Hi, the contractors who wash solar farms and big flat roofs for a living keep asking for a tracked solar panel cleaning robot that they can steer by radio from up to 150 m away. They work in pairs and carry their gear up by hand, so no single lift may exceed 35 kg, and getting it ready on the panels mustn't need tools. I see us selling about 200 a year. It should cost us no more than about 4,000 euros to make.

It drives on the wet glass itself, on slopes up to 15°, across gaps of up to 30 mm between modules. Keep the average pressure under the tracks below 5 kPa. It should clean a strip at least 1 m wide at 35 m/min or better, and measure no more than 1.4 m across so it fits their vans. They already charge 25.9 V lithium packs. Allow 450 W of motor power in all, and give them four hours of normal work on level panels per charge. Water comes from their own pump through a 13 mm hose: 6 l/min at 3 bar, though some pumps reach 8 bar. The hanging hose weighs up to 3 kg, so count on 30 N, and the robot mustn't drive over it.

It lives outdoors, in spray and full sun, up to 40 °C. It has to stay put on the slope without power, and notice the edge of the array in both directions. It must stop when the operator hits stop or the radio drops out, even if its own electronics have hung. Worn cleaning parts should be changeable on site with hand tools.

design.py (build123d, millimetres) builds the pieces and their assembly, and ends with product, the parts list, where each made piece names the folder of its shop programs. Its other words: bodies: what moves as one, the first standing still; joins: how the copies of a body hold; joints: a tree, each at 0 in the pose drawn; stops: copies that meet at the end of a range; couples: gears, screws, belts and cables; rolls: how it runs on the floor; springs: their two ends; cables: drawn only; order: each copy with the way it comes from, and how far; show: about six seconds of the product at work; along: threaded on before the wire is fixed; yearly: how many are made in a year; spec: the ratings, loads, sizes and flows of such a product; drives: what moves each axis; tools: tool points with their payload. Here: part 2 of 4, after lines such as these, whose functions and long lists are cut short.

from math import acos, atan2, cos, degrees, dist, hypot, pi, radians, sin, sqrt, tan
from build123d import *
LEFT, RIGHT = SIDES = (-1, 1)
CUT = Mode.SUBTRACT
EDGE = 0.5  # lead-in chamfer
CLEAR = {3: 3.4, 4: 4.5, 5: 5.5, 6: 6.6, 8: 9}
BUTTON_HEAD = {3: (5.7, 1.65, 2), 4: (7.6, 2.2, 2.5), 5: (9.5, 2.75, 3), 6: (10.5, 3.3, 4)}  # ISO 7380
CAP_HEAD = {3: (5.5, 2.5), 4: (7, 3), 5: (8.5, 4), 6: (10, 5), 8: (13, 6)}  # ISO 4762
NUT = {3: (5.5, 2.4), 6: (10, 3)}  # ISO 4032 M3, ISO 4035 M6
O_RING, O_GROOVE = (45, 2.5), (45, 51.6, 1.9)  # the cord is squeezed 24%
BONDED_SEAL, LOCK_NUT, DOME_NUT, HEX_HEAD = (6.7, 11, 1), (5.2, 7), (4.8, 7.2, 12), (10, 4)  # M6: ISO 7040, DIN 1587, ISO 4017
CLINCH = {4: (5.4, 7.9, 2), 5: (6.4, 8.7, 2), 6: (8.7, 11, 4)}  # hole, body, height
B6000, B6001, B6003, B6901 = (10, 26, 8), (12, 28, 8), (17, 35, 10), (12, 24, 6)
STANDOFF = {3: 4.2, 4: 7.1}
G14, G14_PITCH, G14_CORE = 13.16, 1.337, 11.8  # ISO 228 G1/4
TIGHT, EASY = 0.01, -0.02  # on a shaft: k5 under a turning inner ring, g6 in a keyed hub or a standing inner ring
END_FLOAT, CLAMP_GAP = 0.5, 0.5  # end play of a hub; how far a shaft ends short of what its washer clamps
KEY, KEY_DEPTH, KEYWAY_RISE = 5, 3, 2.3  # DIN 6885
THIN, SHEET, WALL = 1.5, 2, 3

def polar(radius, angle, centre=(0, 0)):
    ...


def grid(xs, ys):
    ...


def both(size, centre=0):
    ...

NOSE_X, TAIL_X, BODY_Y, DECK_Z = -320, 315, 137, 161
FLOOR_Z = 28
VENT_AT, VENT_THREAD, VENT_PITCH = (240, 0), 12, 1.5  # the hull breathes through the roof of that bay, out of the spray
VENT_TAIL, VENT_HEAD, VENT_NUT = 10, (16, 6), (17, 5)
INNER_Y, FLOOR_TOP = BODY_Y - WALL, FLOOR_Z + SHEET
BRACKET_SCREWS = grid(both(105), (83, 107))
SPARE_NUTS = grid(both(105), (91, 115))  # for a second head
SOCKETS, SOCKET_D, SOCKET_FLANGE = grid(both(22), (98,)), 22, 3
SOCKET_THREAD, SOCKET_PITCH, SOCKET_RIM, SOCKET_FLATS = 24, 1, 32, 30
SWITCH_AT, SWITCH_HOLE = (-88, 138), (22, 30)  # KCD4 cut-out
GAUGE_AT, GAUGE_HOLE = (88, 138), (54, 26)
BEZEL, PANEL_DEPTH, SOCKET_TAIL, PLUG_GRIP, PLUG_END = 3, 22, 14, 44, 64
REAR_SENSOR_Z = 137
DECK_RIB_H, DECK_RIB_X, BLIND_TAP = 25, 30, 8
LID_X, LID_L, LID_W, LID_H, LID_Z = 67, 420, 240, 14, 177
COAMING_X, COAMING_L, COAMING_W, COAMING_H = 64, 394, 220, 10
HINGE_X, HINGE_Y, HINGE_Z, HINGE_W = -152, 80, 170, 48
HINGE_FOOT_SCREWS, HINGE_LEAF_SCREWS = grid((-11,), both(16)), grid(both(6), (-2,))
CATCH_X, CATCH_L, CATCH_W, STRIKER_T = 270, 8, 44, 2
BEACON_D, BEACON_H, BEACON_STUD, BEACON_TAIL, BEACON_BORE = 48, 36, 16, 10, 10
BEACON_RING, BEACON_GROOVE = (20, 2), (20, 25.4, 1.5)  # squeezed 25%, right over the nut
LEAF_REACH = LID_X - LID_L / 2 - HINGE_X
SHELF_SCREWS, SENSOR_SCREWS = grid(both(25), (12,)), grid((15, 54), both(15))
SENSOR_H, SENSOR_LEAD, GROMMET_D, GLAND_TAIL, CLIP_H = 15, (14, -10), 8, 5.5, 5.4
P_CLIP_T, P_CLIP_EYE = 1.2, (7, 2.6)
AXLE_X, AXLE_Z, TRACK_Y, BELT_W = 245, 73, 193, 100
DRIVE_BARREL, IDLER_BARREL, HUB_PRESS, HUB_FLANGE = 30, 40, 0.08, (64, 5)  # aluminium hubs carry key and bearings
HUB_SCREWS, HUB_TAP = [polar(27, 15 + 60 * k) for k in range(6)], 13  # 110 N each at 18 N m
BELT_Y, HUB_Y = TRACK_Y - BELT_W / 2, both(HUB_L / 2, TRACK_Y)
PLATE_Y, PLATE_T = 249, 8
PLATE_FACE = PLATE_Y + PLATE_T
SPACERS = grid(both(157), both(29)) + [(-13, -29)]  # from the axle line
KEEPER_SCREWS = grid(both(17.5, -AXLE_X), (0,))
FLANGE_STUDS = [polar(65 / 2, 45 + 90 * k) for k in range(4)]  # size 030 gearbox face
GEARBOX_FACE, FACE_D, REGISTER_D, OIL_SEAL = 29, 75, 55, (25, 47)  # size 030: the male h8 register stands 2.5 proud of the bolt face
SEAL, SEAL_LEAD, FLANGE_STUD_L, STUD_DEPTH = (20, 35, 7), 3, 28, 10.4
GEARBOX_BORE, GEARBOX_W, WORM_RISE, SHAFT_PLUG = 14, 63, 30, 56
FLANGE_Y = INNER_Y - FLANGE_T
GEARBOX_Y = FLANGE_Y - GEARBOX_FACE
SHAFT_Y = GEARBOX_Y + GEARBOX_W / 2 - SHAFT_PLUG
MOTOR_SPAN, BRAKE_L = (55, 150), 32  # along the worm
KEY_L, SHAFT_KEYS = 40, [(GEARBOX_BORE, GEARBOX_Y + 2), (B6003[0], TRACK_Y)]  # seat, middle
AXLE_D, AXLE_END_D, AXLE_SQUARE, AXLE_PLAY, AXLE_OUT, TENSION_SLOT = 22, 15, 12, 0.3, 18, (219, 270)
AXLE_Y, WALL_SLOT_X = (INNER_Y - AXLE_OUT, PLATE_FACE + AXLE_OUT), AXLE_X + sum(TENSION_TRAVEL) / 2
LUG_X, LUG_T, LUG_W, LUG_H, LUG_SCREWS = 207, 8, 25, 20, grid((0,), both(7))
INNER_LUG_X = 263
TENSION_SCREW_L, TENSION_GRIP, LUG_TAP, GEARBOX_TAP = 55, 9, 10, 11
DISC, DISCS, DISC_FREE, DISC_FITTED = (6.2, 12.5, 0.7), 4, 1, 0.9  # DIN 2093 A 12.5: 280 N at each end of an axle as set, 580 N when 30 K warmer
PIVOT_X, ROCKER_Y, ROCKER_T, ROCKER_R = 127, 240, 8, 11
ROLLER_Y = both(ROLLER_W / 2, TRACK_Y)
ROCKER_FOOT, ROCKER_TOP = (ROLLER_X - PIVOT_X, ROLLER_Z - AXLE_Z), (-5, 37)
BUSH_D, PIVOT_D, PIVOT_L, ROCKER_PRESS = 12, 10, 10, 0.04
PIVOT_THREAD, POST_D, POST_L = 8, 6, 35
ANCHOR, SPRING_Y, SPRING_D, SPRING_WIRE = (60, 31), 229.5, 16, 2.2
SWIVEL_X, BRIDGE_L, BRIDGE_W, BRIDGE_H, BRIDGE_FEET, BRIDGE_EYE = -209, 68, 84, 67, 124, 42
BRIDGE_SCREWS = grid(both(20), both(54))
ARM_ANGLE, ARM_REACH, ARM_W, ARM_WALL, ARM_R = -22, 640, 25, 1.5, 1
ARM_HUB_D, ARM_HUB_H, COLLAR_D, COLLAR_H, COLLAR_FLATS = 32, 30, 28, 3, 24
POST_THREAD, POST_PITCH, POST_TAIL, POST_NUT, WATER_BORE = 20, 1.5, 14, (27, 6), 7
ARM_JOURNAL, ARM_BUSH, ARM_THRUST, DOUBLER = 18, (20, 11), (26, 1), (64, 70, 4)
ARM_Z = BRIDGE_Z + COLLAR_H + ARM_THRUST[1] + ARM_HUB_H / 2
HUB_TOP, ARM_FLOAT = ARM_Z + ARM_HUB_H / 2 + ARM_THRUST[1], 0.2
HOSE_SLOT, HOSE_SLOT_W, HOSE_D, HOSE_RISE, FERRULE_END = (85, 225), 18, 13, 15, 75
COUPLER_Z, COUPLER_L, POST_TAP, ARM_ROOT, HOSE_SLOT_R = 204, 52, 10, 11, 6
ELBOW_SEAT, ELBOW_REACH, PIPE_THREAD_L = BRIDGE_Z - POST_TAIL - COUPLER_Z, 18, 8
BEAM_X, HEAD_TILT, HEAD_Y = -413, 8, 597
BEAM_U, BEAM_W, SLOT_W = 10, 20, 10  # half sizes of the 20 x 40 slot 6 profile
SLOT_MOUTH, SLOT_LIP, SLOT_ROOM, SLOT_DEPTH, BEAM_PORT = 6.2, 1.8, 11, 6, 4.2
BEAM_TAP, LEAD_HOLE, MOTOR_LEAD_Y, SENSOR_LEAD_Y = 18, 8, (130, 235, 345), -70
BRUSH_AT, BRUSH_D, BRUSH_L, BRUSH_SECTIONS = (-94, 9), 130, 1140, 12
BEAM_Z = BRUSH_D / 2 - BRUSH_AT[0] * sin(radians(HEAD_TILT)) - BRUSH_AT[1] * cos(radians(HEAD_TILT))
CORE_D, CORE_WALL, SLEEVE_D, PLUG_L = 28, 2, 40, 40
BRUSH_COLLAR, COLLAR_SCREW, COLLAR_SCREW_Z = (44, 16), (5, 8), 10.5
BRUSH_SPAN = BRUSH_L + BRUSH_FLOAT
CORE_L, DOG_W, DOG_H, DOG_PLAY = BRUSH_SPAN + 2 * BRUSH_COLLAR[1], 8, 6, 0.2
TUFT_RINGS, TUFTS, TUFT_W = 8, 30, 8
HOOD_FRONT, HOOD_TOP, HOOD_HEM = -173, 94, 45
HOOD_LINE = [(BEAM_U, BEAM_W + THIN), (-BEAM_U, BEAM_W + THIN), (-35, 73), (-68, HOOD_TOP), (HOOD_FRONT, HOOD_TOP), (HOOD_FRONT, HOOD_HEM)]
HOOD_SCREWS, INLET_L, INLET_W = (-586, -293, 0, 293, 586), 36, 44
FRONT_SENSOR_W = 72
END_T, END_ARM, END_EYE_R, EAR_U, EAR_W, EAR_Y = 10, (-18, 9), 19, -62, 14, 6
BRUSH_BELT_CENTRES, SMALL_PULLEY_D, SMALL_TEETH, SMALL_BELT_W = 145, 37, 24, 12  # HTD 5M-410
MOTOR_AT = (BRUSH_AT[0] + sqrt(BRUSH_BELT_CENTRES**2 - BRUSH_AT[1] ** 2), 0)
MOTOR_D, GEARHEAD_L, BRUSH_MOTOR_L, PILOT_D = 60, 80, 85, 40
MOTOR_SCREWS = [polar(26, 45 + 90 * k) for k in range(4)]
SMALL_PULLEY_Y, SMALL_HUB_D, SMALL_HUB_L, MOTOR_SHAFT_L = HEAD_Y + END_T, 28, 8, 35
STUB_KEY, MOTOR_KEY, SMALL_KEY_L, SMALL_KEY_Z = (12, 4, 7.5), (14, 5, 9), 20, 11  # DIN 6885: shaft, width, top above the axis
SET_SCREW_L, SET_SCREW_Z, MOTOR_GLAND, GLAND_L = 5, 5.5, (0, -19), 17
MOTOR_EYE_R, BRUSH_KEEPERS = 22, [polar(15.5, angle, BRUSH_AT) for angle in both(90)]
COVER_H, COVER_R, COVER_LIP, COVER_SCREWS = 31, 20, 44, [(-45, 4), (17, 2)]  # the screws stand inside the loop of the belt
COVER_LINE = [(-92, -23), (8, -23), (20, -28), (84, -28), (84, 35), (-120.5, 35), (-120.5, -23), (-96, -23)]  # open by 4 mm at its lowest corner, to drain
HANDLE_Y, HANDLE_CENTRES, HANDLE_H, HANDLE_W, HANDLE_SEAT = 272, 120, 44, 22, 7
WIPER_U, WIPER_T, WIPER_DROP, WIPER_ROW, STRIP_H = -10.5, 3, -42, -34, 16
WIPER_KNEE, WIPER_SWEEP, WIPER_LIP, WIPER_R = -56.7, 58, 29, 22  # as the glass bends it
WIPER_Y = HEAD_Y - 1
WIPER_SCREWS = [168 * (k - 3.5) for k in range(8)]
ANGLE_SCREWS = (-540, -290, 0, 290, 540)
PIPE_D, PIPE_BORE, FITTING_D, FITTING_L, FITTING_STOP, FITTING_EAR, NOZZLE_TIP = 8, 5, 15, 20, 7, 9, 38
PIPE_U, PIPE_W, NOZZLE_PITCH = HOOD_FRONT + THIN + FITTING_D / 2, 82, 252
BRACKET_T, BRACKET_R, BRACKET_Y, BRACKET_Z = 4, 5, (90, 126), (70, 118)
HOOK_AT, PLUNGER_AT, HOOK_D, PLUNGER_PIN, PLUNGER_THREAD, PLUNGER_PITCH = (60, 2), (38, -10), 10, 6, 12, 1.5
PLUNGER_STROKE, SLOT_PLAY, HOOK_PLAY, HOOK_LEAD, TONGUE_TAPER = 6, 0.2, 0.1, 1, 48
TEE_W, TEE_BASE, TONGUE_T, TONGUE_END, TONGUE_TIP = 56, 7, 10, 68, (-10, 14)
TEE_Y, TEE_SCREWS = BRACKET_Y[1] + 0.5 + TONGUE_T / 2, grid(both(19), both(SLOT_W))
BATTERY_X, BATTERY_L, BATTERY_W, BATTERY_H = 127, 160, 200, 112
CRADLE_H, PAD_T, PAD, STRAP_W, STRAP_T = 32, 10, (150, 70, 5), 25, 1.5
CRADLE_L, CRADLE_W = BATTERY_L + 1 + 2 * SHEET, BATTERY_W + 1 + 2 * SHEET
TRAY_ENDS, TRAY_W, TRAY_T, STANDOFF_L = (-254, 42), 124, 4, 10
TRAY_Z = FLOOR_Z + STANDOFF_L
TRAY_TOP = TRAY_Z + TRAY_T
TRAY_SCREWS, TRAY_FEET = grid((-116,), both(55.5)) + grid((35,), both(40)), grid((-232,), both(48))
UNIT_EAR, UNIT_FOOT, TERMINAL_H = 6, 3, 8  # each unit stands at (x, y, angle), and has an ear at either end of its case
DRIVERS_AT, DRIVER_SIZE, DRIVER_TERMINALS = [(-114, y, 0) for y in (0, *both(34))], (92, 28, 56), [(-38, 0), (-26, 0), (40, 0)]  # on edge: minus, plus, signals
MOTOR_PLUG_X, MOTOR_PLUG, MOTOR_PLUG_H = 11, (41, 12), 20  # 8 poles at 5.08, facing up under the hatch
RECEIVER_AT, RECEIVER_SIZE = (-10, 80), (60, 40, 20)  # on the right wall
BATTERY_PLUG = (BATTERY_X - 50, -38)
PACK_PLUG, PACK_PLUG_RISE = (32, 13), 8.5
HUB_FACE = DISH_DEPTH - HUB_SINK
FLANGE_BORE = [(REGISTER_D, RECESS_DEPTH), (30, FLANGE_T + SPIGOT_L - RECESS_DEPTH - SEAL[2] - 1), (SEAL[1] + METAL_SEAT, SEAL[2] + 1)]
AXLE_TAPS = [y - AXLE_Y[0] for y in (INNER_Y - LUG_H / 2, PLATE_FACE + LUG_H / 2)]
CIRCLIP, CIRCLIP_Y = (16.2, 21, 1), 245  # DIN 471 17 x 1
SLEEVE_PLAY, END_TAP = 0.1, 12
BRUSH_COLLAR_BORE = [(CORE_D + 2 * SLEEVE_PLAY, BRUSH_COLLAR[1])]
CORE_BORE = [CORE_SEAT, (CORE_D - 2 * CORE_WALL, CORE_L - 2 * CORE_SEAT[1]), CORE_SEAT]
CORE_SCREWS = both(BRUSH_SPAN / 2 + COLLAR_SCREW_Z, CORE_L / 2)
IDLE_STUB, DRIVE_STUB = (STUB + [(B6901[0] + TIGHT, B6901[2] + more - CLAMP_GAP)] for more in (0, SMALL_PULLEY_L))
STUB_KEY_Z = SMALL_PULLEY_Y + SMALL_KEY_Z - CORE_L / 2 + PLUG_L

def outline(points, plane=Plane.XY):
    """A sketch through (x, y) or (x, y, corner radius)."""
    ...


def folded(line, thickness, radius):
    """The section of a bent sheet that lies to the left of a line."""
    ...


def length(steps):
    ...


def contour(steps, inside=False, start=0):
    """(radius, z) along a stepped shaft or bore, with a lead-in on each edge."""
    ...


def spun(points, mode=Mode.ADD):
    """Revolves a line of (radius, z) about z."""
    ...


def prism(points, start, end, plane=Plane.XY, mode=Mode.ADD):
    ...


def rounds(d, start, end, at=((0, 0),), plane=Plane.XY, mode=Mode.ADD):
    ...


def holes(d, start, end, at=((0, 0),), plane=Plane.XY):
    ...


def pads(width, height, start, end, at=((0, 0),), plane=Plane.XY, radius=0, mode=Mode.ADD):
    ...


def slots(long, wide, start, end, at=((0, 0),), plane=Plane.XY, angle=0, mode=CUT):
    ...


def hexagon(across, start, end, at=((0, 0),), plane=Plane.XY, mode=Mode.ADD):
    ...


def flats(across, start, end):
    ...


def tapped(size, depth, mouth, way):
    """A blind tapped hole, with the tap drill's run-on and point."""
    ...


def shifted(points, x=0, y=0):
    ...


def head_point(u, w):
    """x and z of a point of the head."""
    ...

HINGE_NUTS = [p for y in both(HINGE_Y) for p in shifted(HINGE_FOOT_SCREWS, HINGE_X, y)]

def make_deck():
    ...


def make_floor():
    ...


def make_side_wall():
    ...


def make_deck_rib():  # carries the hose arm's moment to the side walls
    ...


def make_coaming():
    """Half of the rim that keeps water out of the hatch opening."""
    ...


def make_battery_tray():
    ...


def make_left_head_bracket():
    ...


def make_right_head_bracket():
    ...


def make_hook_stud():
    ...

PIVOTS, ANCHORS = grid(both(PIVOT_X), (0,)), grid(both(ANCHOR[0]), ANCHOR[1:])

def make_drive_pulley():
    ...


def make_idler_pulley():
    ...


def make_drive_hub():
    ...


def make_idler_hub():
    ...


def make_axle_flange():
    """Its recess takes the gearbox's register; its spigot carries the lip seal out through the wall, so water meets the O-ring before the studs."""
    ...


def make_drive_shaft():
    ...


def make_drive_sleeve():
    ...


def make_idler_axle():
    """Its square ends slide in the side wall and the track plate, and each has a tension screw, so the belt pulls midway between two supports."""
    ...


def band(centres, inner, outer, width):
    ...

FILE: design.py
def make_belt_cover():
    """Built from its outer face inward. The rim ends just short of the motor plate, and a lip closes the gap over the hood's ear."""
    section, rim = folded(COVER_LINE, THIN, COVER_R), COVER_H - 0.5
    with BuildPart() as cover:
        prism(section[: len(COVER_LINE)], 0, THIN)
        prism(section, THIN, rim)
        pads(COVER_LIP, THIN, rim, COVER_H + END_T - 1, [(EAR_U - 7, COVER_LINE[4][1] - THIN / 2)])
        holes(CLEAR[5], 0, THIN, COVER_SCREWS)
    return cover.part


def make_cover_spacer():
    return make_ring(CLEAR[5], 10, COVER_H - THIN)


TEE_HALF = [(BEAM_U, TEE_W / 2), (BEAM_U + TEE_BASE, TEE_W / 2), (BEAM_U + TEE_BASE, TONGUE_T / 2), (TONGUE_END, TONGUE_T / 2)]
TEE_SECTION = TEE_HALF + [(u, -y) for u, y in TEE_HALF[::-1]]


def make_head_tee():
    with BuildPart() as tee:
        prism(TEE_SECTION, *both(BEAM_W))
        faces = both(TONGUE_T / 2)
        for edge, tip in zip(both(BEAM_W), TONGUE_TIP):
            prism([(TONGUE_TAPER, edge), (TONGUE_END, edge), (TONGUE_END, tip)], *faces, Plane.XZ, CUT)
        slots(2 * (TONGUE_END - HOOK_AT[0]) + HOOK_D, HOOK_D, *faces, [(TONGUE_END, HOOK_AT[1])], Plane.XZ)
        chamfer(tee.edges().filter_by(Axis.Y).group_by(Axis.X)[-1].sort_by(Axis.Z)[1:3], HOOK_LEAD)
        holes(PLUNGER_THREAD, *faces, [PLUNGER_AT], Plane.XZ)
        holes(CLEAR[5], BEAM_U, BEAM_U + TEE_BASE, TEE_SCREWS, Plane.YZ)
    return tee.part


def make_brush_core():
    with BuildPart() as core:
        rounds(CORE_D, 0, CORE_L)
        spun(contour(CORE_BORE, True), CUT)
        holes(COLLAR_SCREW[0] + DOG_PLAY, *both(CORE_D), grid((0,), CORE_SCREWS), Plane.XZ)
    return core.part


def dog_notches():
    for long, wide in ((CORE_D * 2, DOG_W + DOG_PLAY), (DOG_W + DOG_PLAY, CORE_D * 2)):
        pads(long, wide, 0, DOG_H + DOG_PLAY, mode=CUT)


def make_brush_collar():
    """Its two screws stand in holes of the core; its notches drive the dogs of the brush sections."""
    with BuildPart() as collar:
        spun(contour([BRUSH_COLLAR]))
        spun(contour(BRUSH_COLLAR_BORE, True), CUT)
        dog_notches()
        holes(COLLAR_SCREW[0], *both(CORE_D), [(0, COLLAR_SCREW_Z)], Plane.XZ)
    return collar.part


def make_idle_stub():
    with BuildPart() as stub:
        spun(contour(IDLE_STUB))
        tapped(5, END_TAP, (0, 0, length(IDLE_STUB)), (0, 0, -1))
    return stub.part


def make_drive_stub():
    with BuildPart() as stub:
        spun(contour(DRIVE_STUB))
        _, wide, top = STUB_KEY
        slots(SMALL_KEY_L, wide, top - wide, top, [(0, STUB_KEY_Z)], Plane.YZ, 90)
        tapped(5, END_TAP, (0, 0, length(DRIVE_STUB)), (0, 0, -1))
    return stub.part


def make_wiper_angle():
    with BuildPart() as angle:
        prism(folded([(BEAM_U - 1, -BEAM_W), (WIPER_U - THIN, -BEAM_W), (WIPER_U - THIN, WIPER_DROP)], THIN, THIN), *both(WIPER_Y), Plane.XZ)
        holes(CLEAR[5], -BEAM_W - THIN, -BEAM_W, grid((0,), ANGLE_SCREWS))
        holes(CLINCH[4][0], WIPER_U - THIN, WIPER_U, grid(WIPER_SCREWS, (WIPER_ROW,)), Plane.YZ)
    return angle.part


def make_wiper_blade():
    """A flat strip of 70 Shore A that hangs 15 mm below the tracks. It is drawn as the glass bends it, where it presses with 19 N a metre."""
    knee = (WIPER_U, WIPER_KNEE)
    with BuildPart() as blade:
        prism(folded([(WIPER_U, WIPER_ROW + STRIP_H / 2 + 2), knee, polar(WIPER_LIP, WIPER_SWEEP - 90, knee)], WIPER_T, WIPER_R), *both(HEAD_Y + END_T), Plane.XZ)
        holes(CLEAR[4], WIPER_U, WIPER_U + WIPER_T, grid(WIPER_SCREWS, (WIPER_ROW,)), Plane.YZ)
    return blade.part


def make_wiper_strip():
    with BuildPart() as strip:
        pads(2 * WIPER_Y, STRIP_H, 0, SHEET, radius=2)
        holes(CLEAR[4], 0, SHEET, grid(WIPER_SCREWS, (0,)))
    return strip.part


# ---------------------------------------------------------------- standard parts

def shank(size, long):
    return [(0.39 * size, -long), (size / 2, 0.11 * size - long), (size / 2, 0)]


def make_button_screw(size, long):
    head, high, key = BUTTON_HEAD[size]
    with BuildPart() as screw:
        with BuildSketch(Plane.XZ):
            with BuildLine():
                Polyline((0.62 * key, high), (0, high), (0, -long), *shank(size, long), (head / 2, 0), (head / 2, 0.15 * high))
                RadiusArc((0.62 * key, high), (head / 2, 0.15 * high), 0.45 * head)
            make_face()
        revolve(axis=Axis.Z)
        hexagon(key, 0.35 * high, high, mode=CUT)
    return screw.part


def make_cap_screw(size, long):
    head, key = CAP_HEAD[size]
    with BuildPart() as screw:
        spun(shank(size, long) + [(head / 2, 0), (head / 2, 0.9 * size), (0.45 * head, size)])
        hexagon(key, 0.45 * size, size, mode=CUT)
    return screw.part


def make_hex_screw(size, long):
    with BuildPart() as screw:
        spun(shank(size, long))
        hexagon(HEX_HEAD[0], 0, HEX_HEAD[1])
    return screw.part


def make_keeper_screw():
    with BuildPart() as screw:
        add(make_button_screw(4, PLATE_T))
        rounds(9.4, 0, 0.7)
    return screw.part


def make_stud(size, long):
    with BuildPart() as stud:
        rounds(size, 0, long)
    return stud.part


def make_set_screw(size, long):
    with BuildPart() as screw:
        spun(shank(size, long))
        hexagon(size / 2, -size / 2, 0, mode=CUT)
    return screw.part


def make_pivot_screw():
    with BuildPart() as screw:
        spun(shank(PIVOT_THREAD, PLATE_T) + [(PIVOT_D / 2 - 0.02, 0), (PIVOT_D / 2 - 0.02, PIVOT_L), (8, PIVOT_L), (8, PIVOT_L + 6.5), (7.5, PIVOT_L + 7)])
        hexagon(5, PIVOT_L + 3, PIVOT_L + 7, mode=CUT)
    return screw.part


def make_nut(size, across, high):
    with BuildPart() as nut:
        hexagon(across, 0, high)
        holes(size, 0, high)
    return nut.part


def make_lock_nut():
    body, top = LOCK_NUT
    with BuildPart() as nut:
        hexagon(NUT[6][0], 0, body)
        spun([(4.7, body), (4.7, top, 0.7)])
        holes(6, 0, top)
    return nut.part


def make_dome_nut():
    body, deep, top = DOME_NUT
    with BuildPart() as nut:
        hexagon(NUT[6][0], 0, body)
        spun([(4.75, body), (4.75, top, 4.5)])
        holes(6, 0, deep)
    return nut.part


def make_disc_springs():
    """The stack as it is set; free, each disc is DISC_FREE high."""
    bore, outside, thick = DISC
    with BuildPart() as stack:
        for k in range(DISCS):
            foot, head = (outside / 2, bore / 2) if k % 2 else (bore / 2, outside / 2)
            low, high, land = k * DISC_FITTED, (k + 1) * DISC_FITTED, (head - foot) / 10
            section = [(foot, low), (foot + land, low), (head, high - thick), (head, high), (head - land, high), (foot, low + thick)]
            revolve(outline(section, Plane.XZ), Axis.Z)
    return stack.part


def make_clinch_nut(size):
    hole, body, high = CLINCH[size]
    with BuildPart() as nut:
        spun([(hole / 2, -0.9), (hole / 2, 0), (body / 2, 0), (body / 2, high)])
        holes(size, -0.9, high)
    return nut.part


def make_blind_nut():
    hole, body, _ = CLINCH[6]
    with BuildPart() as nut:
        spun([(hole / 2, -0.9), (hole / 2, 0), (body / 2, 0), (body / 2, 5), (4, 5), (4, BLIND_TAP + 4)])
        holes(6, -0.9, BLIND_TAP)
    return nut.part


def make_blind_standoff():
    with BuildPart() as post:
        rounds(STANDOFF[4], 0, STANDOFF_L)
        holes(4, STANDOFF_L - BLIND_TAP, STANDOFF_L)
    return post.part


def make_circlip():
    with BuildPart() as clip:
        ears = grid((10.3,), both(3))
        add(make_ring(*CIRCLIP))
        rounds(3.8, 0, CIRCLIP[2], ears)
        holes(1.7, 0, CIRCLIP[2], ears)
        pads(CIRCLIP[1], 2, 0, CIRCLIP[2], [(CIRCLIP[1] / 2, 0)], mode=CUT)
    return clip.part


def make_o_ring(bore, cord):
    with BuildPart() as ring:
        Torus((bore + cord) / 2, cord / 2)
    return ring.part


def make_slot_nut():
    half = [(2.95, -0.4), (2.95, -SLOT_LIP), (5, -SLOT_LIP), (5, -3.3), (3.2, -5.1)]
    with BuildPart() as nut:
        prism(half + [(-x, z) for x, z in half[::-1]], -5, 5, Plane.YZ)
        holes(5, -SLOT_DEPTH, 0)
    return nut.part


def make_ring(bore, outside, high):
    with BuildPart() as ring:
        rounds(outside, 0, high)
        holes(bore, 0, high)
    return ring.part


def make_inner_ring(bore, outside, wide):
    return make_ring(bore, bore + 0.32 * (outside - bore), wide)


def make_outer_ring(bore, outside, wide):
    return make_ring(bore + 0.32 * (outside - bore) + 0.5, outside, wide)


def make_shaft_seal():
    """Its open side, on z = 0, faces the water."""
    bore, outside, wide = SEAL
    with BuildPart() as seal:
        rounds(outside, 0, wide)
        spun([(outside / 2 - 2, 0), (outside / 2 - 2, wide - 2), (bore / 2 + 2, wide - 2), (bore / 2 + 2, 1), (bore / 2, 1), (bore / 2, wide)], CUT)
    return seal.part


def make_pivot_bush():
    with BuildPart() as bush:
        rounds(BUSH_D + ROCKER_PRESS, -0.5, ROCKER_T)
        rounds(18, ROCKER_T, ROCKER_T + 1)
        holes(PIVOT_D, -1, ROCKER_T + 1)
    return bush.part


def make_arm_bush():  # 5 MPa under the hanging hose
    with BuildPart() as bush:
        rounds(ARM_BUSH[0] + ROCKER_PRESS, -ARM_BUSH[1], 0)
        rounds(ARM_THRUST[0], 0, ARM_THRUST[1])
        holes(ARM_JOURNAL, -ARM_BUSH[1], ARM_THRUST[1])
    return bush.part


def make_key(long, wide):
    with BuildPart() as key:
        slots(long, wide, 0, wide, plane=Plane.YZ, angle=90, mode=Mode.ADD)
    return key.part


def make_pin(d, long, start=0):
    with BuildPart() as pin:
        spun(contour([(d, long)], start=start))
    return pin.part


def make_grommet(sheet):
    with BuildPart() as grommet:
        spun([(5.5, -sheet - 1.5), (5.5, -sheet), (GROMMET_D / 2, -sheet), (GROMMET_D / 2, 0), (5.5, 0), (5.5, 1.5)])
        holes(4, -sheet - 1.5, 1.5)
    return grommet.part


def make_lead_bush():
    with BuildPart() as bush:
        spun([(LEAD_HOLE / 2 + 0.02, -4), (LEAD_HOLE / 2 + 0.02, 0), (5.5, 0), (5.5, 1)])
        holes(7, -4, 1)
    return bush.part


def make_wall_gland():
    with BuildPart() as gland:
        spun([(GROMMET_D / 2, -GLAND_TAIL), (GROMMET_D / 2, 0), (5, 0), (5, 14, 2)])
        for z in (0, 5):
            hexagon(11, z, z + 4)
        holes(4, -GLAND_TAIL, 14)
    return gland.part


def make_vent():
    """Air passes the side ports under its cap, the membrane and the hollow stud; the O-ring lies in its head."""
    across, high = VENT_HEAD
    with BuildPart() as vent:
        spun(shank(VENT_THREAD, VENT_TAIL))
        hexagon(across, 0, high)
        holes(7, -VENT_TAIL, high - 1)
        holes(2, *both(across), [(0, high / 2)], Plane.XZ)
    return vent.part


def make_cable_clip():
    with BuildPart() as clip:
        pads(12, 12, 0, 1.5, radius=2)
        rounds(9, -2, 2, [(0, CLIP_H)], Plane.YZ)
        holes(7.2, -2, 2, [(0, CLIP_H)], Plane.YZ)
    return clip.part


def make_p_clip():
    with BuildPart() as clip:
        pads(8, P_CLIP_EYE[0] + 4, 0, P_CLIP_T, [(0, P_CLIP_EYE[0] / 2 - 2)])
        rounds(2 * P_CLIP_EYE[1], -4, 4, [P_CLIP_EYE], Plane.YZ)
        holes(4, -4, 4, [P_CLIP_EYE], Plane.YZ)
        holes(CLEAR[3], 0, P_CLIP_T)
    return clip.part


def make_edge_trim():
    long, middle, top = HOSE_SLOT[1] - HOSE_SLOT[0], [(sum(HOSE_SLOT) / 2, 0)], ARM_W / 2
    with BuildPart() as trim:
        for lap, low, high in ((1.5, top, top + 0.8), (0, top - ARM_WALL, top), (1.5, top - ARM_WALL - 0.8, top - ARM_WALL)):
            pads(long + 2 * lap, HOSE_SLOT_W + 2 * lap, low, high, middle, radius=HOSE_SLOT_R + lap)
        pads(long - 2, HOSE_SLOT_W - 2, 0, ARM_W, middle, radius=HOSE_SLOT_R - 1, mode=CUT)
    return trim.part


def make_hose_bush():
    side = ARM_W - 2 * ARM_WALL + 0.6
    with BuildPart() as bush:
        pads(side, side, -15, 0, radius=1)
        spun([(9, -15), (9, -2), (10, 0)], CUT)
    return bush.part


def make_tray_foot():
    with BuildPart() as foot:
        rounds(16, FLOOR_TOP - TRAY_Z, 0)
    return foot.part


# ---------------------------------------------------------------- bought drives

WORM = [(0, WORM_RISE)]


def make_track_gearbox():
    with BuildPart() as case:
        pads(80, 80, -28, 28, plane=Plane.XZ, radius=10)
        pads(50, 54, -40, MOTOR_SPAN[0] - 8, WORM, Plane.YZ, 12)
        pads(58, 58, MOTOR_SPAN[0] - 8, MOTOR_SPAN[0], WORM, Plane.YZ, 6)
        rounds(FACE_D, *both(GEARBOX_FACE), plane=Plane.XZ)
        rounds(REGISTER_D + EASY, *both(GEARBOX_W / 2), plane=Plane.XZ)
        holes(50, -10, 10, plane=Plane.XZ)
        holes(OIL_SEAL[0], *both(GEARBOX_W / 2), plane=Plane.XZ)
        holes(16, -20, MOTOR_SPAN[0], WORM, Plane.YZ)
        holes(10, -34, -20, WORM, Plane.YZ)
        for side in SIDES:
            holes(6, side * GEARBOX_FACE, side * (GEARBOX_FACE - GEARBOX_TAP), FLANGE_STUDS, Plane.XZ)
            holes(OIL_SEAL[1], side * GEARBOX_W / 2, side * (GEARBOX_W / 2 - 1), plane=Plane.XZ)
    return case.part


def make_worm_wheel():
    with BuildPart() as wheel:
        rounds(OIL_SEAL[0] - 0.1, *both(GEARBOX_W / 2), plane=Plane.XZ)
        rounds(45, -9.9, 9.9, plane=Plane.XZ)
        holes(GEARBOX_BORE, *both(GEARBOX_W / 2), plane=Plane.XZ)
        reach = GEARBOX_BORE / 2 + KEYWAY_RISE
        pads(reach, KEY, *both(GEARBOX_W / 2), [(reach / 2, 0)], Plane.XZ, mode=CUT)
    return wheel.part


def make_track_motor():
    with BuildPart() as stator:
        pads(57, 57, *MOTOR_SPAN, WORM, Plane.YZ, 10)
        holes(29, MOTOR_SPAN[0] + 12, MOTOR_SPAN[1] - 12, WORM, Plane.YZ)
        holes(10, *MOTOR_SPAN, WORM, Plane.YZ)
    return stator.part


def make_track_rotor():
    with BuildPart() as rotor:
        rounds(9.9, -33.9, MOTOR_SPAN[1] + 16, WORM, Plane.YZ)
        rounds(14, -18, 18, WORM, Plane.YZ)  # worm
        rounds(28, MOTOR_SPAN[0] + 12.1, MOTOR_SPAN[1] - 12.1, WORM, Plane.YZ)  # magnets
        rounds(40, MOTOR_SPAN[1] + 4, MOTOR_SPAN[1] + 8, WORM, Plane.YZ)  # brake disc
    return rotor.part


def make_track_brake():
    with BuildPart() as brake:
        rounds(54, MOTOR_SPAN[1], MOTOR_SPAN[1] + BRAKE_L, WORM, Plane.YZ)
        holes(42, MOTOR_SPAN[1] + 3.8, MOTOR_SPAN[1] + 8.2, WORM, Plane.YZ)
        holes(12, MOTOR_SPAN[1], MOTOR_SPAN[1] + 18, WORM, Plane.YZ)
    return brake.part


def make_brush_gearbox():
    with BuildPart() as case:
        pads(MOTOR_D, MOTOR_D, -GEARHEAD_L, 0, radius=5)
        waist, corner = MOTOR_D / 2 - 0.5, MOTOR_D * 0.72
        spun([(corner, -GEARHEAD_L), (corner, -60), (waist, -46), (waist, -9), (corner, -9), (corner, 0)], Mode.INTERSECT)
        rounds(PILOT_D, 0, 3)
        holes(10, 28, MOTOR_D / 2, [(0, -62)], Plane.XZ)  # plug over the clamping screw
        holes(44, -44, -20)
        holes(17, -20, 3)
        holes(14, -GEARHEAD_L, -44)
        holes(5, -12, 0, MOTOR_SCREWS)
    return case.part


def make_planet_carrier():
    shaft, wide, top = MOTOR_KEY
    with BuildPart() as carrier:
        spun([(21, -32), (21, -20.1), (8.45, -20.1), (8.45, 5), (shaft / 2, 5), (shaft / 2, MOTOR_SHAFT_L)])
        add(Pos(top - wide, 0, END_T + SMALL_KEY_Z) * make_key(SMALL_KEY_L, wide))
    return carrier.part


def make_brush_motor():
    back = -GEARHEAD_L - BRUSH_MOTOR_L
    with BuildPart() as stator:
        rounds(MOTOR_D - 2, back, -GEARHEAD_L)
        rounds(MOTOR_D + 1, back, back + 4)
        pads(MOTOR_D, MOTOR_D, -GEARHEAD_L - 4, -GEARHEAD_L, radius=5)
        rounds(7, -GEARHEAD_L - 8, -GEARHEAD_L - 4, grid(both(24.5), both(24.5)))
        hexagon(14, back - 5, back, [MOTOR_GLAND])
        rounds(13, back - GLAND_L, back - 5, [MOTOR_GLAND])
        holes(29, back + 12, -GEARHEAD_L - 12)
        holes(8, back + 4, -GEARHEAD_L)
    return stator.part


def make_brush_rotor():
    back = -GEARHEAD_L - BRUSH_MOTOR_L
    with BuildPart() as rotor:
        rounds(7.9, back + 5, -32.5)
        rounds(28, back + 12.1, -GEARHEAD_L - 12.1)
    return rotor.part

def make_small_pulley(bore, key, key_top):
    first, last = SMALL_HUB_L + 1, SMALL_HUB_L + 2 + SMALL_BELT_W
    with BuildPart() as pulley:
        rounds(SMALL_PULLEY_D, first, last)
        holes(3.2, first, last, [polar(SMALL_PULLEY_D / 2 - 0.5, 360 * k / SMALL_TEETH) for k in range(SMALL_TEETH)])
        for z in (SMALL_HUB_L, last):
            rounds(SMALL_PULLEY_D + 5, z, z + 1)
        spun([(7.75, 0), (7.75, 3), (SMALL_HUB_D / 2, 3), (SMALL_HUB_D / 2, SMALL_HUB_L)])
        holes(bore + 0.02, 0, last + 1)
        pads(key_top + 0.3, key, 0, last + 1, [((key_top + 0.3) / 2, 0)], mode=CUT)
        holes(4, 0, SMALL_HUB_D / 2, [(0, SET_SCREW_Z)], Plane.YZ)
    return pulley.part


def make_brush_belt():
    with BuildPart() as belt:
        band(BRUSH_BELT_CENTRES, SMALL_PULLEY_D / 2, SMALL_PULLEY_D / 2 + 2, SMALL_BELT_W)  # teeth left off
    return belt.part


def make_brush_section():
    long = BRUSH_L / BRUSH_SECTIONS
    tuft = outline([(SLEEVE_D / 2 - 1, -1), polar(BRUSH_D / 2, -1.6), polar(BRUSH_D / 2, 1.6), (SLEEVE_D / 2 - 1, 1)])
    with BuildPart() as section:
        rounds(SLEEVE_D, 0, long)
        for span, wide in ((SLEEVE_D - 3, DOG_W), (DOG_W, SLEEVE_D - 3)):
            pads(span, wide, long, long + DOG_H)
        dog_notches()
        holes(CORE_D + 0.3, 0, long + DOG_H)
        for ring in range(TUFT_RINGS):  # each tuft of bristles is one solid
            with BuildSketch(Plane.XY.offset(long * (ring + 0.5) / TUFT_RINGS - TUFT_W / 2)), PolarLocations(0, TUFTS, 135 * ring / TUFTS):
                add(tuft)
        extrude(amount=TUFT_W)
    return section.part


# ---------------------------------------------------------------- bought fittings

def make_handle():
    outer, inner = HANDLE_CENTRES / 2 + 9, HANDLE_CENTRES / 2 - 10
    with BuildPart() as handle:
        grip = [(-outer, 0), (-outer, HANDLE_H, 14), (outer, HANDLE_H, 14), (outer, 0), (inner, 0), (inner, HANDLE_H - 18, 10), (-inner, HANDLE_H - 18, 10), (-inner, 0)]
        prism(grip, *both(HANDLE_W / 2), Plane.XZ)
        for side, step in grid(SIDES, (1, 2)):  # finger steps
            pads(2 * inner + 3 * step, 2 * (HANDLE_H - 18) + 6 * step, side * (HANDLE_W / 2 - 4.5 + 1.5 * step), side * HANDLE_W, plane=Plane.XZ, radius=10 + 2 * step, mode=CUT)
        feet = grid(both(HANDLE_CENTRES / 2), (0,))
        holes(CLEAR[5], 0, HANDLE_SEAT, feet)
        holes(11, HANDLE_SEAT, HANDLE_H, feet)
    return handle.part


def make_plunger_body():
    with BuildPart() as body:
        rounds(PLUNGER_THREAD, -TONGUE_T + 0.5, 24)
        hexagon(17, 0, 6)
        hexagon(13, 16, 24)
        rounds(10, 24, 31.5)
        pads(12, 2.6, 24, 31.5, mode=CUT)  # pulled out of this slot and turned, the ring holds the pin back
        holes(PLUNGER_PIN + 0.05, -TONGUE_T, 31.5)
        holes(9, 2, 5 + PLUNGER_STROKE)
    return body.part


def make_plunger_pin():
    with BuildPart() as pin:
        spun(contour([(PLUNGER_PIN, 45)], start=-TONGUE_T - BRACKET_T - 1))
        rounds(8.8, 2, 5)
        with Locations(Location((0, 0, 38), (90, 0, 0))):
            Torus(11, 1.1)
    return pin.part


def make_hinge_foot():
    low = DECK_Z - HINGE_Z
    with BuildPart() as foot:
        pads(21, HINGE_W, low, low + 3, [(-5.5, 0)], radius=2)
        for side in SIDES:
            prism([(-5.5, low), (5, low), (5, 5, 4.9), (-5.5, 5, 4.9)], side * 11, side * HINGE_W / 2, Plane.XZ)
        rounds(4, -11, 11, plane=Plane.XZ)
        holes(CLEAR[4], low, low + 3, HINGE_FOOT_SCREWS)
    return foot.part


def make_hinge_leaf():
    with BuildPart() as leaf:
        prism([(-5, -5, 4.9), (LEAF_REACH, -5), (LEAF_REACH, 5), (-5, 5, 4.9)], -10.9, 10.9, Plane.XZ)
        pads(HINGE_W, 10, LEAF_REACH - 2.5, LEAF_REACH, plane=Plane.YZ)
        holes(4.1, -11, 11, plane=Plane.XZ)
        holes(3, LEAF_REACH - 6, LEAF_REACH, HINGE_LEAF_SCREWS, Plane.YZ)
    return leaf.part


def make_magnet_catch():
    with BuildPart() as catch:
        pads(CATCH_L, CATCH_W, 0, LID_Z - SHEET - STRIKER_T - DECK_Z, radius=1)
    return catch.part


def make_swivel_stem():
    with BuildPart() as stem:
        spun([(G14 / 2, 1 - POST_TAP), (G14 / 2, 0), (6, 0), (6, 21), (7.5, 21), (7.5, 23)])
        hexagon(22, 0, 3)
        holes(WATER_BORE, -POST_TAP, HOSE_RISE + 4)
        holes(6, -8, 8, [(0, HOSE_RISE)], Plane.YZ)
    return stem.part


def make_swivel_elbow():
    port = [(0, HOSE_RISE)]
    with BuildPart() as elbow:
        pads(22, 22, 3.1, 26, radius=2)
        chamfer(elbow.edges().group_by(Axis.Z)[-1], 1)
        rounds(14, 10, FERRULE_END, port, Plane.YZ)
        hexagon(17, 20, 42, port, Plane.YZ)
        for k in range(4):  # crimped ferrule
            rounds(17, FERRULE_END - 5 - 7.5 * k, FERRULE_END - 7.5 * k, port, Plane.YZ)
        spun([(6.05, 3), (6.05, 11), (8.5, 11), (8.5, 19), (6.05, 19), (6.05, 20.9), (7.6, 20.9), (7.6, 23.1)], CUT)
        holes(WATER_BORE, 0, FERRULE_END, port, Plane.YZ)
    return elbow.part


def make_outlet_elbow():
    """Short enough to be screwed in between the legs of the bridge."""
    with BuildPart() as elbow:
        pads(ELBOW_REACH + 9, 18, -9, ELBOW_SEAT, [((9 - ELBOW_REACH) / 2, 0)], radius=1)
        rounds(G14, ELBOW_SEAT, ELBOW_SEAT + PIPE_THREAD_L)
        holes(WATER_BORE + 1, -4.5, ELBOW_SEAT + PIPE_THREAD_L)
        holes(WATER_BORE, -ELBOW_REACH, 2, plane=Plane.YZ)
        holes(G14, -ELBOW_REACH, POST_TAP - ELBOW_REACH, plane=Plane.YZ)
    return elbow.part


def make_outlet_coupler():
    with BuildPart() as coupler:
        rounds(G14, -ELBOW_REACH, PIPE_THREAD_L - ELBOW_REACH, plane=Plane.YZ)
        rounds(16, -COUPLER_L, -ELBOW_REACH, plane=Plane.YZ)
        hexagon(19, -32, -24, plane=Plane.YZ)
        rounds(24, -COUPLER_L, 14 - COUPLER_L, plane=Plane.YZ)
        chamfer(coupler.edges().group_by(Axis.X)[0], 1.5)
        holes(14, -COUPLER_L, 3 - COUPLER_L, plane=Plane.YZ)
        holes(PIPE_D, -COUPLER_L, FITTING_L - COUPLER_L, plane=Plane.YZ)
        holes(WATER_BORE, -COUPLER_L, 0, plane=Plane.YZ)
    return coupler.part


def push_in_fitting(ways, branches=(1,)):
    """Ports along x and branches along z, either way; the mounting holes lie beside the +z branch."""
    pads(FITTING_D + 1, FITTING_D + 1, *both(FITTING_D / 2), plane=Plane.XZ, radius=3)
    ears = [(way * FITTING_EAR, FITTING_EAR) for way in ways]
    ports = [(Plane.YZ, way) for way in ways] + [(Plane.XY, way) for way in branches]
    for plane, way in ports:
        rounds(FITTING_D - 1, 0, way * FITTING_L, plane=plane)
    rounds(7, *both(FITTING_D / 2), ears, Plane.XZ)
    holes(3.2, *both(FITTING_D / 2), ears, Plane.XZ)
    for plane, way in ports:
        holes(PIPE_BORE + (plane == Plane.XY), -way * 3.5, way * FITTING_L, plane=plane)
        holes(PIPE_D, way * FITTING_STOP, way * FITTING_L, plane=plane)


def make_inlet_cross():
    with BuildPart() as cross:
        push_in_fitting(SIDES, SIDES)
    return cross.part


def make_water_tee():
    with BuildPart() as tee:
        push_in_fitting(SIDES)
    return tee.part


def make_water_elbow():
    with BuildPart() as elbow:
        push_in_fitting([1])
    return elbow.part


def make_nozzle():
    with BuildPart() as nozzle:
        rounds(PIPE_D, FITTING_STOP, FITTING_L + 3)
        hexagon(FITTING_D, FITTING_L + 3, FITTING_L + 9)  # one flat lies on the hood's front, and keeps the fan along the brush
        rounds(9, FITTING_L + 9, NOZZLE_TIP)
        holes(PIPE_BORE, FITTING_STOP, NOZZLE_TIP - 3)
        holes(1.1, FITTING_STOP, NOZZLE_TIP)
        pads(9, 1.6, NOZZLE_TIP - 1, NOZZLE_TIP, mode=CUT)
    return nozzle.part


# ---------------------------------------------------------------- bought electrics

def make_battery():
    with BuildPart() as battery:
        pads(BATTERY_L, BATTERY_W, 0, BATTERY_H, radius=6)
        pads(30, PACK_PLUG[0] + 4, BATTERY_H, BATTERY_H + 2 * PACK_PLUG_RISE, shifted([BATTERY_PLUG], 15 - BATTERY_X), radius=2)
        pads(*PACK_PLUG, *both(14, BATTERY_PLUG[0] - BATTERY_X), [(BATTERY_PLUG[1], BATTERY_H + PACK_PLUG_RISE)], Plane.YZ, 1, CUT)
        for y in both(70):  # lifting loops
            prism(folded([(45, BATTERY_H), (38, BATTERY_H + 12), (-38, BATTERY_H + 12), (-45, BATTERY_H)], 3, 3), *both(8, y), Plane.XZ)
    return battery.part


def make_battery_plug():
    with BuildPart() as plug:
        pads(*(size + 0.04 for size in PACK_PLUG), -24, 14, [(0, PACK_PLUG_RISE)], Plane.YZ, 1)
    return plug.part


def make_battery_strap():
    with BuildPart() as strap:
        middle = [(0, BATTERY_H / 2)]
        pads(CRADLE_L + 2 * STRAP_T, BATTERY_H + 2 * STRAP_T, *both(STRAP_W / 2), middle, Plane.XZ, 2)
        pads(CRADLE_L, BATTERY_H, *both(STRAP_W / 2), middle, Plane.XZ, mode=CUT)
        pads(36, STRAP_W + 6, BATTERY_H, BATTERY_H + 9, radius=3)  # cam buckle
    return strap.part


def make_flanged_unit(long, wide, high, terminals):
    """A driver, contactor, fuse holder or busbar: a case on a two-hole foot, with its terminals on top."""
    with BuildPart() as unit:
        pads(long + 2 * UNIT_EAR + 10, wide, 0, UNIT_FOOT, radius=2)
        pads(long, wide, UNIT_FOOT, high, radius=2)
        pads(9, 9, high, high + TERMINAL_H, terminals, radius=1)
        holes(CLEAR[4], 0, UNIT_FOOT, grid(both(long / 2 + UNIT_EAR), (0,)))
    return unit.part


def make_motor_driver():
    socket = DRIVER_SIZE[2], DRIVER_SIZE[2] + TERMINAL_H, [(MOTOR_PLUG_X, 0)]
    with BuildPart() as driver:
        add(make_flanged_unit(*DRIVER_SIZE, DRIVER_TERMINALS))
        pads(*(size + 3 for size in MOTOR_PLUG), *socket, radius=1)
        pads(*MOTOR_PLUG, *socket, radius=1, mode=CUT)
    return driver.part


def make_motor_plug():
    with BuildPart() as plug:
        pads(*(size + 0.04 for size in MOTOR_PLUG), 0, TERMINAL_H, radius=1)
        chamfer(plug.edges().group_by(Axis.Z)[0], EDGE)
        pads(*(size + 3 for size in MOTOR_PLUG), TERMINAL_H, MOTOR_PLUG_H, radius=1)
    return plug.part


def make_receiver():
    with BuildPart() as receiver:
        pads(*RECEIVER_SIZE[:2], 0, RECEIVER_SIZE[2], radius=2)
    return receiver.part


def make_edge_sensor():
    with BuildPart() as sensor:
        pads(50, 42, -SENSOR_H, 0, [(34.5, 0)], radius=5)
        rounds(16, -SENSOR_H - 1, -SENSOR_H, grid((38,), both(10)))
        rounds(8, 4, 12, [SENSOR_LEAD], Plane.YZ)
        holes(3, -8, 0, SENSOR_SCREWS)
    return sensor.part


def panel_case(wide, high, deep):
    """A snap-in case: bezel on z = 0, body and barbs behind the wall."""
    pads(wide + 4, high + 3, 0, BEZEL, radius=2)
    pads(wide - 0.2, high - 0.2, -deep, 0)
    for side in SIDES:
        prism([(side * (wide / 2 - 1), -SHEET), (side * (wide / 2 + 0.4), -SHEET), (side * (wide / 2 - 1), -12)], -4, 4, Plane.XZ)


def make_switch_case():
    with BuildPart() as case:
        panel_case(*SWITCH_HOLE, PANEL_DEPTH)
    return case.part


def make_switch_rocker():
    with BuildPart() as rocker:
        prism([(-11, BEZEL), (11, BEZEL), (11, BEZEL + 2), (0, BEZEL + 3, 20), (-11, BEZEL + 7)], -8, 8, Plane.YZ)
    return rocker.part


def make_gauge():
    with BuildPart() as gauge:
        panel_case(*GAUGE_HOLE, PANEL_DEPTH)
        pads(38, 20, BEZEL - 0.6, BEZEL, [(-6, 0)], radius=1, mode=CUT)
        rounds(7, BEZEL, BEZEL + 1.2, grid((21,), both(6)))
    return gauge.part


def make_beacon():
    with BuildPart() as beacon:
        spun([(BEACON_STUD / 2, -BEACON_TAIL), (BEACON_STUD / 2, 0), (BEACON_D / 2, 0), (BEACON_D / 2, 11), (BEACON_D / 2 - 1, 11), (BEACON_D / 2 - 1, BEACON_H, 22)])
        spun([(BEACON_BORE / 2, -BEACON_TAIL), (BEACON_BORE / 2, 8), (BEACON_D / 2 - 2.5, 8), (BEACON_D / 2 - 2.5, BEACON_H - 1.5, 20.5)], CUT)  # room for the aerial
        add(make_ring(*BEACON_GROOVE), mode=CUT)
    return beacon.part


def make_socket(keys):
    """It comes from inside with its lead on; its gasketed flange lies behind the wall."""
    back, rim, barrel = -SHEET - SOCKET_FLANGE, SOCKET_RIM / 2, SOCKET_THREAD / 2
    with BuildPart() as socket:
        spun([(SOCKET_D / 2, -SOCKET_TAIL), (SOCKET_D / 2, back), (rim, back), (rim, -SHEET), (barrel, -SHEET), (barrel, SOCKET_FLANGE),
              (10.5, SOCKET_FLANGE), (10.5, SOCKET_FLANGE + 2), (11, SOCKET_FLANGE + 2), (11, 18)])
        pads(3.2, 3.2, 7, 18, keys, mode=CUT)
    return socket.part


def make_socket_nut():
    with BuildPart() as nut:
        add(make_ring(SOCKET_THREAD, SOCKET_RIM, SOCKET_FLANGE))
        flats(SOCKET_FLATS, 0, SOCKET_FLANGE)
    return nut.part


PLUG_FLUTES = [polar(16.4, 180 + 18 * k) for k in range(11)]
PLUG_BUTTON = 10, 14, -19.5, -13, [(0, 22)], Plane.XZ, 4


def make_plug(keys):
    with BuildPart() as plug:
        spun([(16, 7, 2), (16, 34, 20), (14, PLUG_GRIP)])
        pads(14, 6, 9, 32, [(0, 14)], radius=2)
        holes(2.2, 12, 37, PLUG_FLUTES)
        for side in SIDES:  # ends of the latch's pivot
            holes(2, side * 8.5, side * 16, [(12, 16)], Plane.YZ)
        holes(22, 7, 18)
        pads(*PLUG_BUTTON, mode=CUT)
        pads(3, 3, 8, 18, keys)
    return plug.part


def make_plug_latch():
    with BuildPart() as latch:
        pads(*PLUG_BUTTON)
    return latch.part


def make_plug_gland():
    with BuildPart() as gland:
        spun([(13, PLUG_GRIP), (13, PLUG_GRIP + 7), (11.5, PLUG_GRIP + 7), (11.5, PLUG_END, 6)])
        holes(4, PLUG_GRIP + 8, PLUG_END, [polar(12.5, 22 + 45 * k) for k in range(8)])
    return gland.part


def make_dust_cap():
    """A cap that hangs from a ring on the socket by its strap."""
    hang = [(-33, 26)]
    with BuildPart() as cap:
        rounds(33, SOCKET_FLANGE, SOCKET_FLANGE + 2)
        holes(21, SOCKET_FLANGE, SOCKET_FLANGE + 2)
        prism([(-15, SOCKET_FLANGE), (-20, SOCKET_FLANGE), (-28, 16), (-23, 18), (-17.5, SOCKET_FLANGE + 2), (-15, SOCKET_FLANGE + 2)], -1.5, 1.5, Plane.YZ)
        rounds(28, -4, 4, hang, Plane.YZ)
        holes(22, 0, 4, hang, Plane.YZ)
        rounds(18, 0, 3, hang, Plane.YZ)  # sealing lip
        holes(15, 0, 3, hang, Plane.YZ)
    return cap.part


# ---------------------------------------------------------------- where the copies stand

UP, DOWN, AFT, AHEAD = (0, 0, 1), (0, 0, -1), (1, 0, 0), (-1, 0, 0)
HEAD = Location((BEAM_X, 0, BEAM_Z), (0, -HEAD_TILT, 0))
ARM = Location((SWIVEL_X, 0, 0), (0, 0, ARM_ANGLE))
CORNERS = grid(SIDES, (-1, 1))  # side and end of each rocker


def at(x, y, z, axis=UP, across=None):
    return Location(Plane((x, y, z), across or ((0, axis[0], 0) if axis[0] else AFT), axis))


def outward(y, points, way=1, sides=SIDES):
    """Copies on both sides at (x, z), their axes pointing outward, or inward if way is -1."""
    return [at(x, side * y, z, (0, side * way, 0)) for side in sides for x, z in points]


def upright(side, y, thickness, z=0):
    return at(0, side * (y + thickness / 2) + thickness / 2, z, (0, -1, 0))


def level(z, points, axis=UP):
    return [at(x, y, z, axis) for x, y in points]


def on_tray(x, y, angle):
    return Location((x, y, TRAY_TOP), angle)


def on_wall(x, points, axis):
    return [at(x, y, z, axis) for y, z in points]


def on_head(places):
    return [HEAD * place for place in places]


def each(piece, places):
    return [place * piece for place in places]


def on_rockers(x, z):
    return [(end * (PIVOT_X + x), AXLE_Z + z) for end in (-1, 1)]


def spring_ends(side, end):
    a = Vector(end * ANCHOR[0], side * SPRING_Y, AXLE_Z + ANCHOR[1])
    b = Vector(end * (PIVOT_X + ROCKER_TOP[0]), side * SPRING_Y, AXLE_Z + ROCKER_TOP[1])
    way = (b - a).normalized() * POST_D / 2
    return a - way, b + way


FRONT_AXLE, REAR_AXLE = [(-AXLE_X, AXLE_Z)], [(AXLE_X, AXLE_Z)]
SPACER_AT, ROLLER_AT, POST_AT, ANCHOR_AT = shifted(SPACERS, 0, AXLE_Z), on_rockers(*ROCKER_FOOT), on_rockers(*ROCKER_TOP), shifted(ANCHORS, 0, AXLE_Z)
GEARMOTORS = [at(-AXLE_X, side * GEARBOX_Y, AXLE_Z) for side in SIDES]
HUBS = outward(HUB_Y[0], FRONT_AXLE) + outward(HUB_Y[0], REAR_AXLE)
IDLER_BEARINGS = outward(HUB_Y[0], REAR_AXLE) + outward(HUB_Y[1] - B6003[2], REAR_AXLE)
ROLLER_BEARINGS = outward(ROLLER_Y[0], ROLLER_AT) + outward(ROLLER_Y[1] - B6000[2], ROLLER_AT)
ARM_BUSHES = [ARM * at(0, 0, ARM_Z + way * ARM_HUB_H / 2, (0, 0, way)) for way in (-1, 1)]
BRUSH_BEARINGS = on_head(outward(HEAD_Y + END_T - B6901[2], [BRUSH_AT]))
STUBS, BRUSH_COLLARS = (on_head(outward(y, [BRUSH_AT])) for y in (CORE_L / 2 - PLUG_L, BRUSH_SPAN / 2))
STUB_ENDS = [stub * Pos(0, 0, length(steps) + CLAMP_GAP) for stub, steps in zip(STUBS, (IDLE_STUB, DRIVE_STUB))]
BRUSH_DRIVE = HEAD * outward(HEAD_Y, [MOTOR_AT])[1]
BRUSH_PULLEYS = on_head(outward(SMALL_PULLEY_Y, [BRUSH_AT, MOTOR_AT], sides=[RIGHT]))
BRUSH_BELT = HEAD * at((BRUSH_AT[0] + MOTOR_AT[0]) / 2, SMALL_PULLEY_Y + SMALL_HUB_L + 1.5 + SMALL_BELT_W / 2, BRUSH_AT[1] / 2, (0, 1, 0), (MOTOR_AT[0] - BRUSH_AT[0], 0, -BRUSH_AT[1]))
SHELVES = [at(TAIL_X, 0, REAR_SENSOR_Z), HEAD * at(HOOD_FRONT, 0, FRONT_SENSOR_W, UP, AHEAD)]
CONNECTORS = on_wall(NOSE_X, SOCKETS, AHEAD)
TEE_NUTS = [p for side in SIDES for p in shifted(TEE_SCREWS, side * TEE_Y)]
HANDLE_NUTS = [(y, -SLOT_W) for side in SIDES for y in both(HANDLE_CENTRES / 2, side * HANDLE_Y)]
INLET = HEAD * at(PIPE_U, 0, PIPE_W, UP, (0, 1, 0))
JETS = [HEAD * at(PIPE_U, side * k * NOZZLE_PITCH, PIPE_W, DOWN, (0, -side, 0)) for k, side in grid((1, 2), SIDES) + [(0, LEFT)]]
OUTER_SEATS, INNER_SEATS = (on_wall(x + LUG_T / 2, grid(both(AXLE_Y[0] + z), (AXLE_Z,)), AFT) for x, z in zip((LUG_X, INNER_LUG_X), AXLE_TAPS[::-1]))
TENSION_NUTS = [seat * Pos(0, 0, DISCS * DISC_FITTED) for seat in OUTER_SEATS + INNER_SEATS]
SCREW_REACH = AXLE_SQUARE / 2 + TENSION_SCREW_L - TENSION_GRIP
STUDS_AT = shifted(FLANGE_STUDS, -AXLE_X, AXLE_Z)
MOTOR_PLUGS = [on_tray(*place) * Pos(MOTOR_PLUG_X, 0, DRIVER_SIZE[2]) for place in DRIVERS_AT]
SLOT_SCREWS = on_head([at(0, y, way * (BEAM_W + THIN), (0, 0, way), (0, 1, 0)) for way, row in ((1, HOOD_SCREWS), (-1, ANGLE_SCREWS)) for y in row])
WALL_CLIPS = [outward(INNER_Y, grid((90, 230), (z,)), -1, [side]) for side, z in ((LEFT, 140), (RIGHT, 140), (RIGHT, 116))]
MOTOR_CLIPS = on_head([at(2, y, -BEAM_W - THIN, DOWN, (0, 1, 0)) for y in MOTOR_LEAD_Y])
SLOPE = Vector(HOOD_LINE[2][0] - HOOD_LINE[1][0], 0, HOOD_LINE[2][1] - HOOD_LINE[1][1])
CLIP_STUDS = [at(HOOD_LINE[2][0], SENSOR_LEAD_Y, HOOD_LINE[2][1], (-SLOPE.Z, 0, SLOPE.X), tuple(SLOPE)) * Pos(-run, -P_CLIP_EYE[0]) for run in (44, 12)]
CLIP_STUDS += [at(u, SENSOR_LEAD_Y, HOOD_TOP, DOWN, AHEAD) * Pos(0, -P_CLIP_EYE[0]) for u in (-80, -120)]
HOOD_CLIPS = on_head([stud * Pos(0, 0, THIN) for stud in CLIP_STUDS])
SWIVEL_TOP = ARM * Pos(0, 0, HUB_TOP + ARM_FLOAT)
LID_UNDER = LID_Z - SHEET

if __name__ == "__main__":
    assembly = Compound(children=[
        Location() * make_floor(),  # Floor-1
        Location() * make_deck(),  # Deck-1
        *each(make_side_wall(), [upright(side, INNER_Y, WALL) for side in SIDES]),  # Side wall
        *each(make_stud(6, 16), outward(INNER_Y, SPACER_AT)),  # Wall stud
        *each(make_deck_rib(), [at(x - WALL / 2, 0, DECK_Z - SHEET - DECK_RIB_H / 2, AFT) for x in both(DECK_RIB_X, SWIVEL_X)]),  # Deck rib
        *each(make_coaming(), [at(COAMING_X, 0, DECK_Z, UP, way) for way in (AFT, AHEAD)]),  # Coaming
        at(BATTERY_X, 0, FLOOR_TOP) * make_battery_tray(),  # Battery tray-1
        *each(make_blind_standoff(), level(FLOOR_Z, TRAY_SCREWS)),  # Tray standoff
        *each(make_clinch_nut(6), on_wall(NOSE_X + SHEET, BRACKET_SCREWS, AFT)),  # Wall nut
        *each(make_blind_nut(), on_wall(TAIL_X - SHEET, SPARE_NUTS, AHEAD)),  # Blind nut
        *each(make_clinch_nut(5), level(DECK_Z - SHEET, shifted(BRIDGE_SCREWS, SWIVEL_X), DOWN)),  # Bridge nut
        *each(make_clinch_nut(4), level(DECK_Z - SHEET, HINGE_NUTS, DOWN)),  # Hinge nut
        *each(make_clinch_nut(4), [shelf * p for shelf, sheet in zip(SHELVES, (SHEET, THIN)) for p in on_wall(-sheet, SHELF_SCREWS, AHEAD)]),  # Shelf nut
        Location() * make_left_head_bracket(),  # Left head bracket-1
        Location() * make_right_head_bracket(),  # Right head bracket-1
        *each(make_button_screw(6, 12), on_wall(NOSE_X - BRACKET_T, BRACKET_SCREWS, AHEAD)),  # Bracket screw
        *each(make_hook_stud(), outward(BRACKET_Y[1], [head_point(*HOOK_AT)])),  # Hook stud
        *each(make_button_screw(6, 16), outward(BRACKET_Y[1] - BRACKET_T, [head_point(*HOOK_AT)], -1)),  # Stud screw

        *each(make_track_gearbox(), GEARMOTORS),  # Track gearbox
        *each(make_worm_wheel(), GEARMOTORS),  # Worm wheel
        *each(make_track_motor(), GEARMOTORS),  # Track motor
        *each(make_track_rotor(), GEARMOTORS),  # Track rotor
        *each(make_track_brake(), GEARMOTORS),  # Track brake
        *each(make_o_ring(*O_RING), outward(INNER_Y - O_GROOVE[2] / 2, FRONT_AXLE)),  # Wall seal
        *each(make_axle_flange(), outward(FLANGE_Y, FRONT_AXLE)),  # Axle flange
        *each(make_pin(6, FLANGE_STUD_L, -FLANGE_STUD_L), outward(FLANGE_Y - STUD_DEPTH + FLANGE_STUD_L, STUDS_AT)),  # Flange stud
        *each(make_ring(*BONDED_SEAL), outward(BODY_Y, STUDS_AT)),  # Sealing washer
        *each(make_dome_nut(), outward(BODY_Y + BONDED_SEAL[2], STUDS_AT)),  # Flange nut
        *each(make_shaft_seal(), outward(FLANGE_Y + length(FLANGE_BORE[:2]) + SEAL[2], FRONT_AXLE, -1)),  # Shaft seal
        *each(make_drive_shaft(), outward(SHAFT_Y, FRONT_AXLE)),  # Drive shaft
        *each(make_key(KEY_L, KEY), [p for seat, y in SHAFT_KEYS for p in outward(y, shifted(FRONT_AXLE, seat / 2 - KEY_DEPTH))]),  # Shaft key
        *each(make_drive_pulley(), outward(BELT_Y, FRONT_AXLE)),  # Drive pulley
        *each(make_drive_hub(), HUBS[:2]),  # Drive hub
        *each(make_drive_sleeve(), outward(HUB_Y[1], FRONT_AXLE)),  # Drive sleeve
        *each(make_outer_ring(*B6001), outward(PLATE_Y, FRONT_AXLE)),  # Plate bearing outer
        *each(make_inner_ring(*B6001), outward(PLATE_Y, FRONT_AXLE)),  # Plate bearing inner
        *each(make_keeper_screw(), outward(PLATE_FACE, shifted(KEEPER_SCREWS, 0, AXLE_Z)) + on_head(outward(HEAD_Y + END_T, BRUSH_KEEPERS, sides=[RIGHT]))),  # Keeper screw
        *each(make_idler_axle(), outward(AXLE_Y[0], REAR_AXLE)),  # Idler axle
        *each(make_idler_pulley(), outward(BELT_Y, REAR_AXLE)),  # Idler pulley
        *each(make_idler_hub(), HUBS[2:]),  # Idler hub
        *each(make_button_screw(5, 16), [hub * p for hub in HUBS for p in level(HUB_FACE - HUB_FLANGE[1], HUB_SCREWS, DOWN)]),  # Hub screw
        *each(make_outer_ring(*B6003), IDLER_BEARINGS),  # Idler bearing outer
        *each(make_inner_ring(*B6003), IDLER_BEARINGS),  # Idler bearing inner
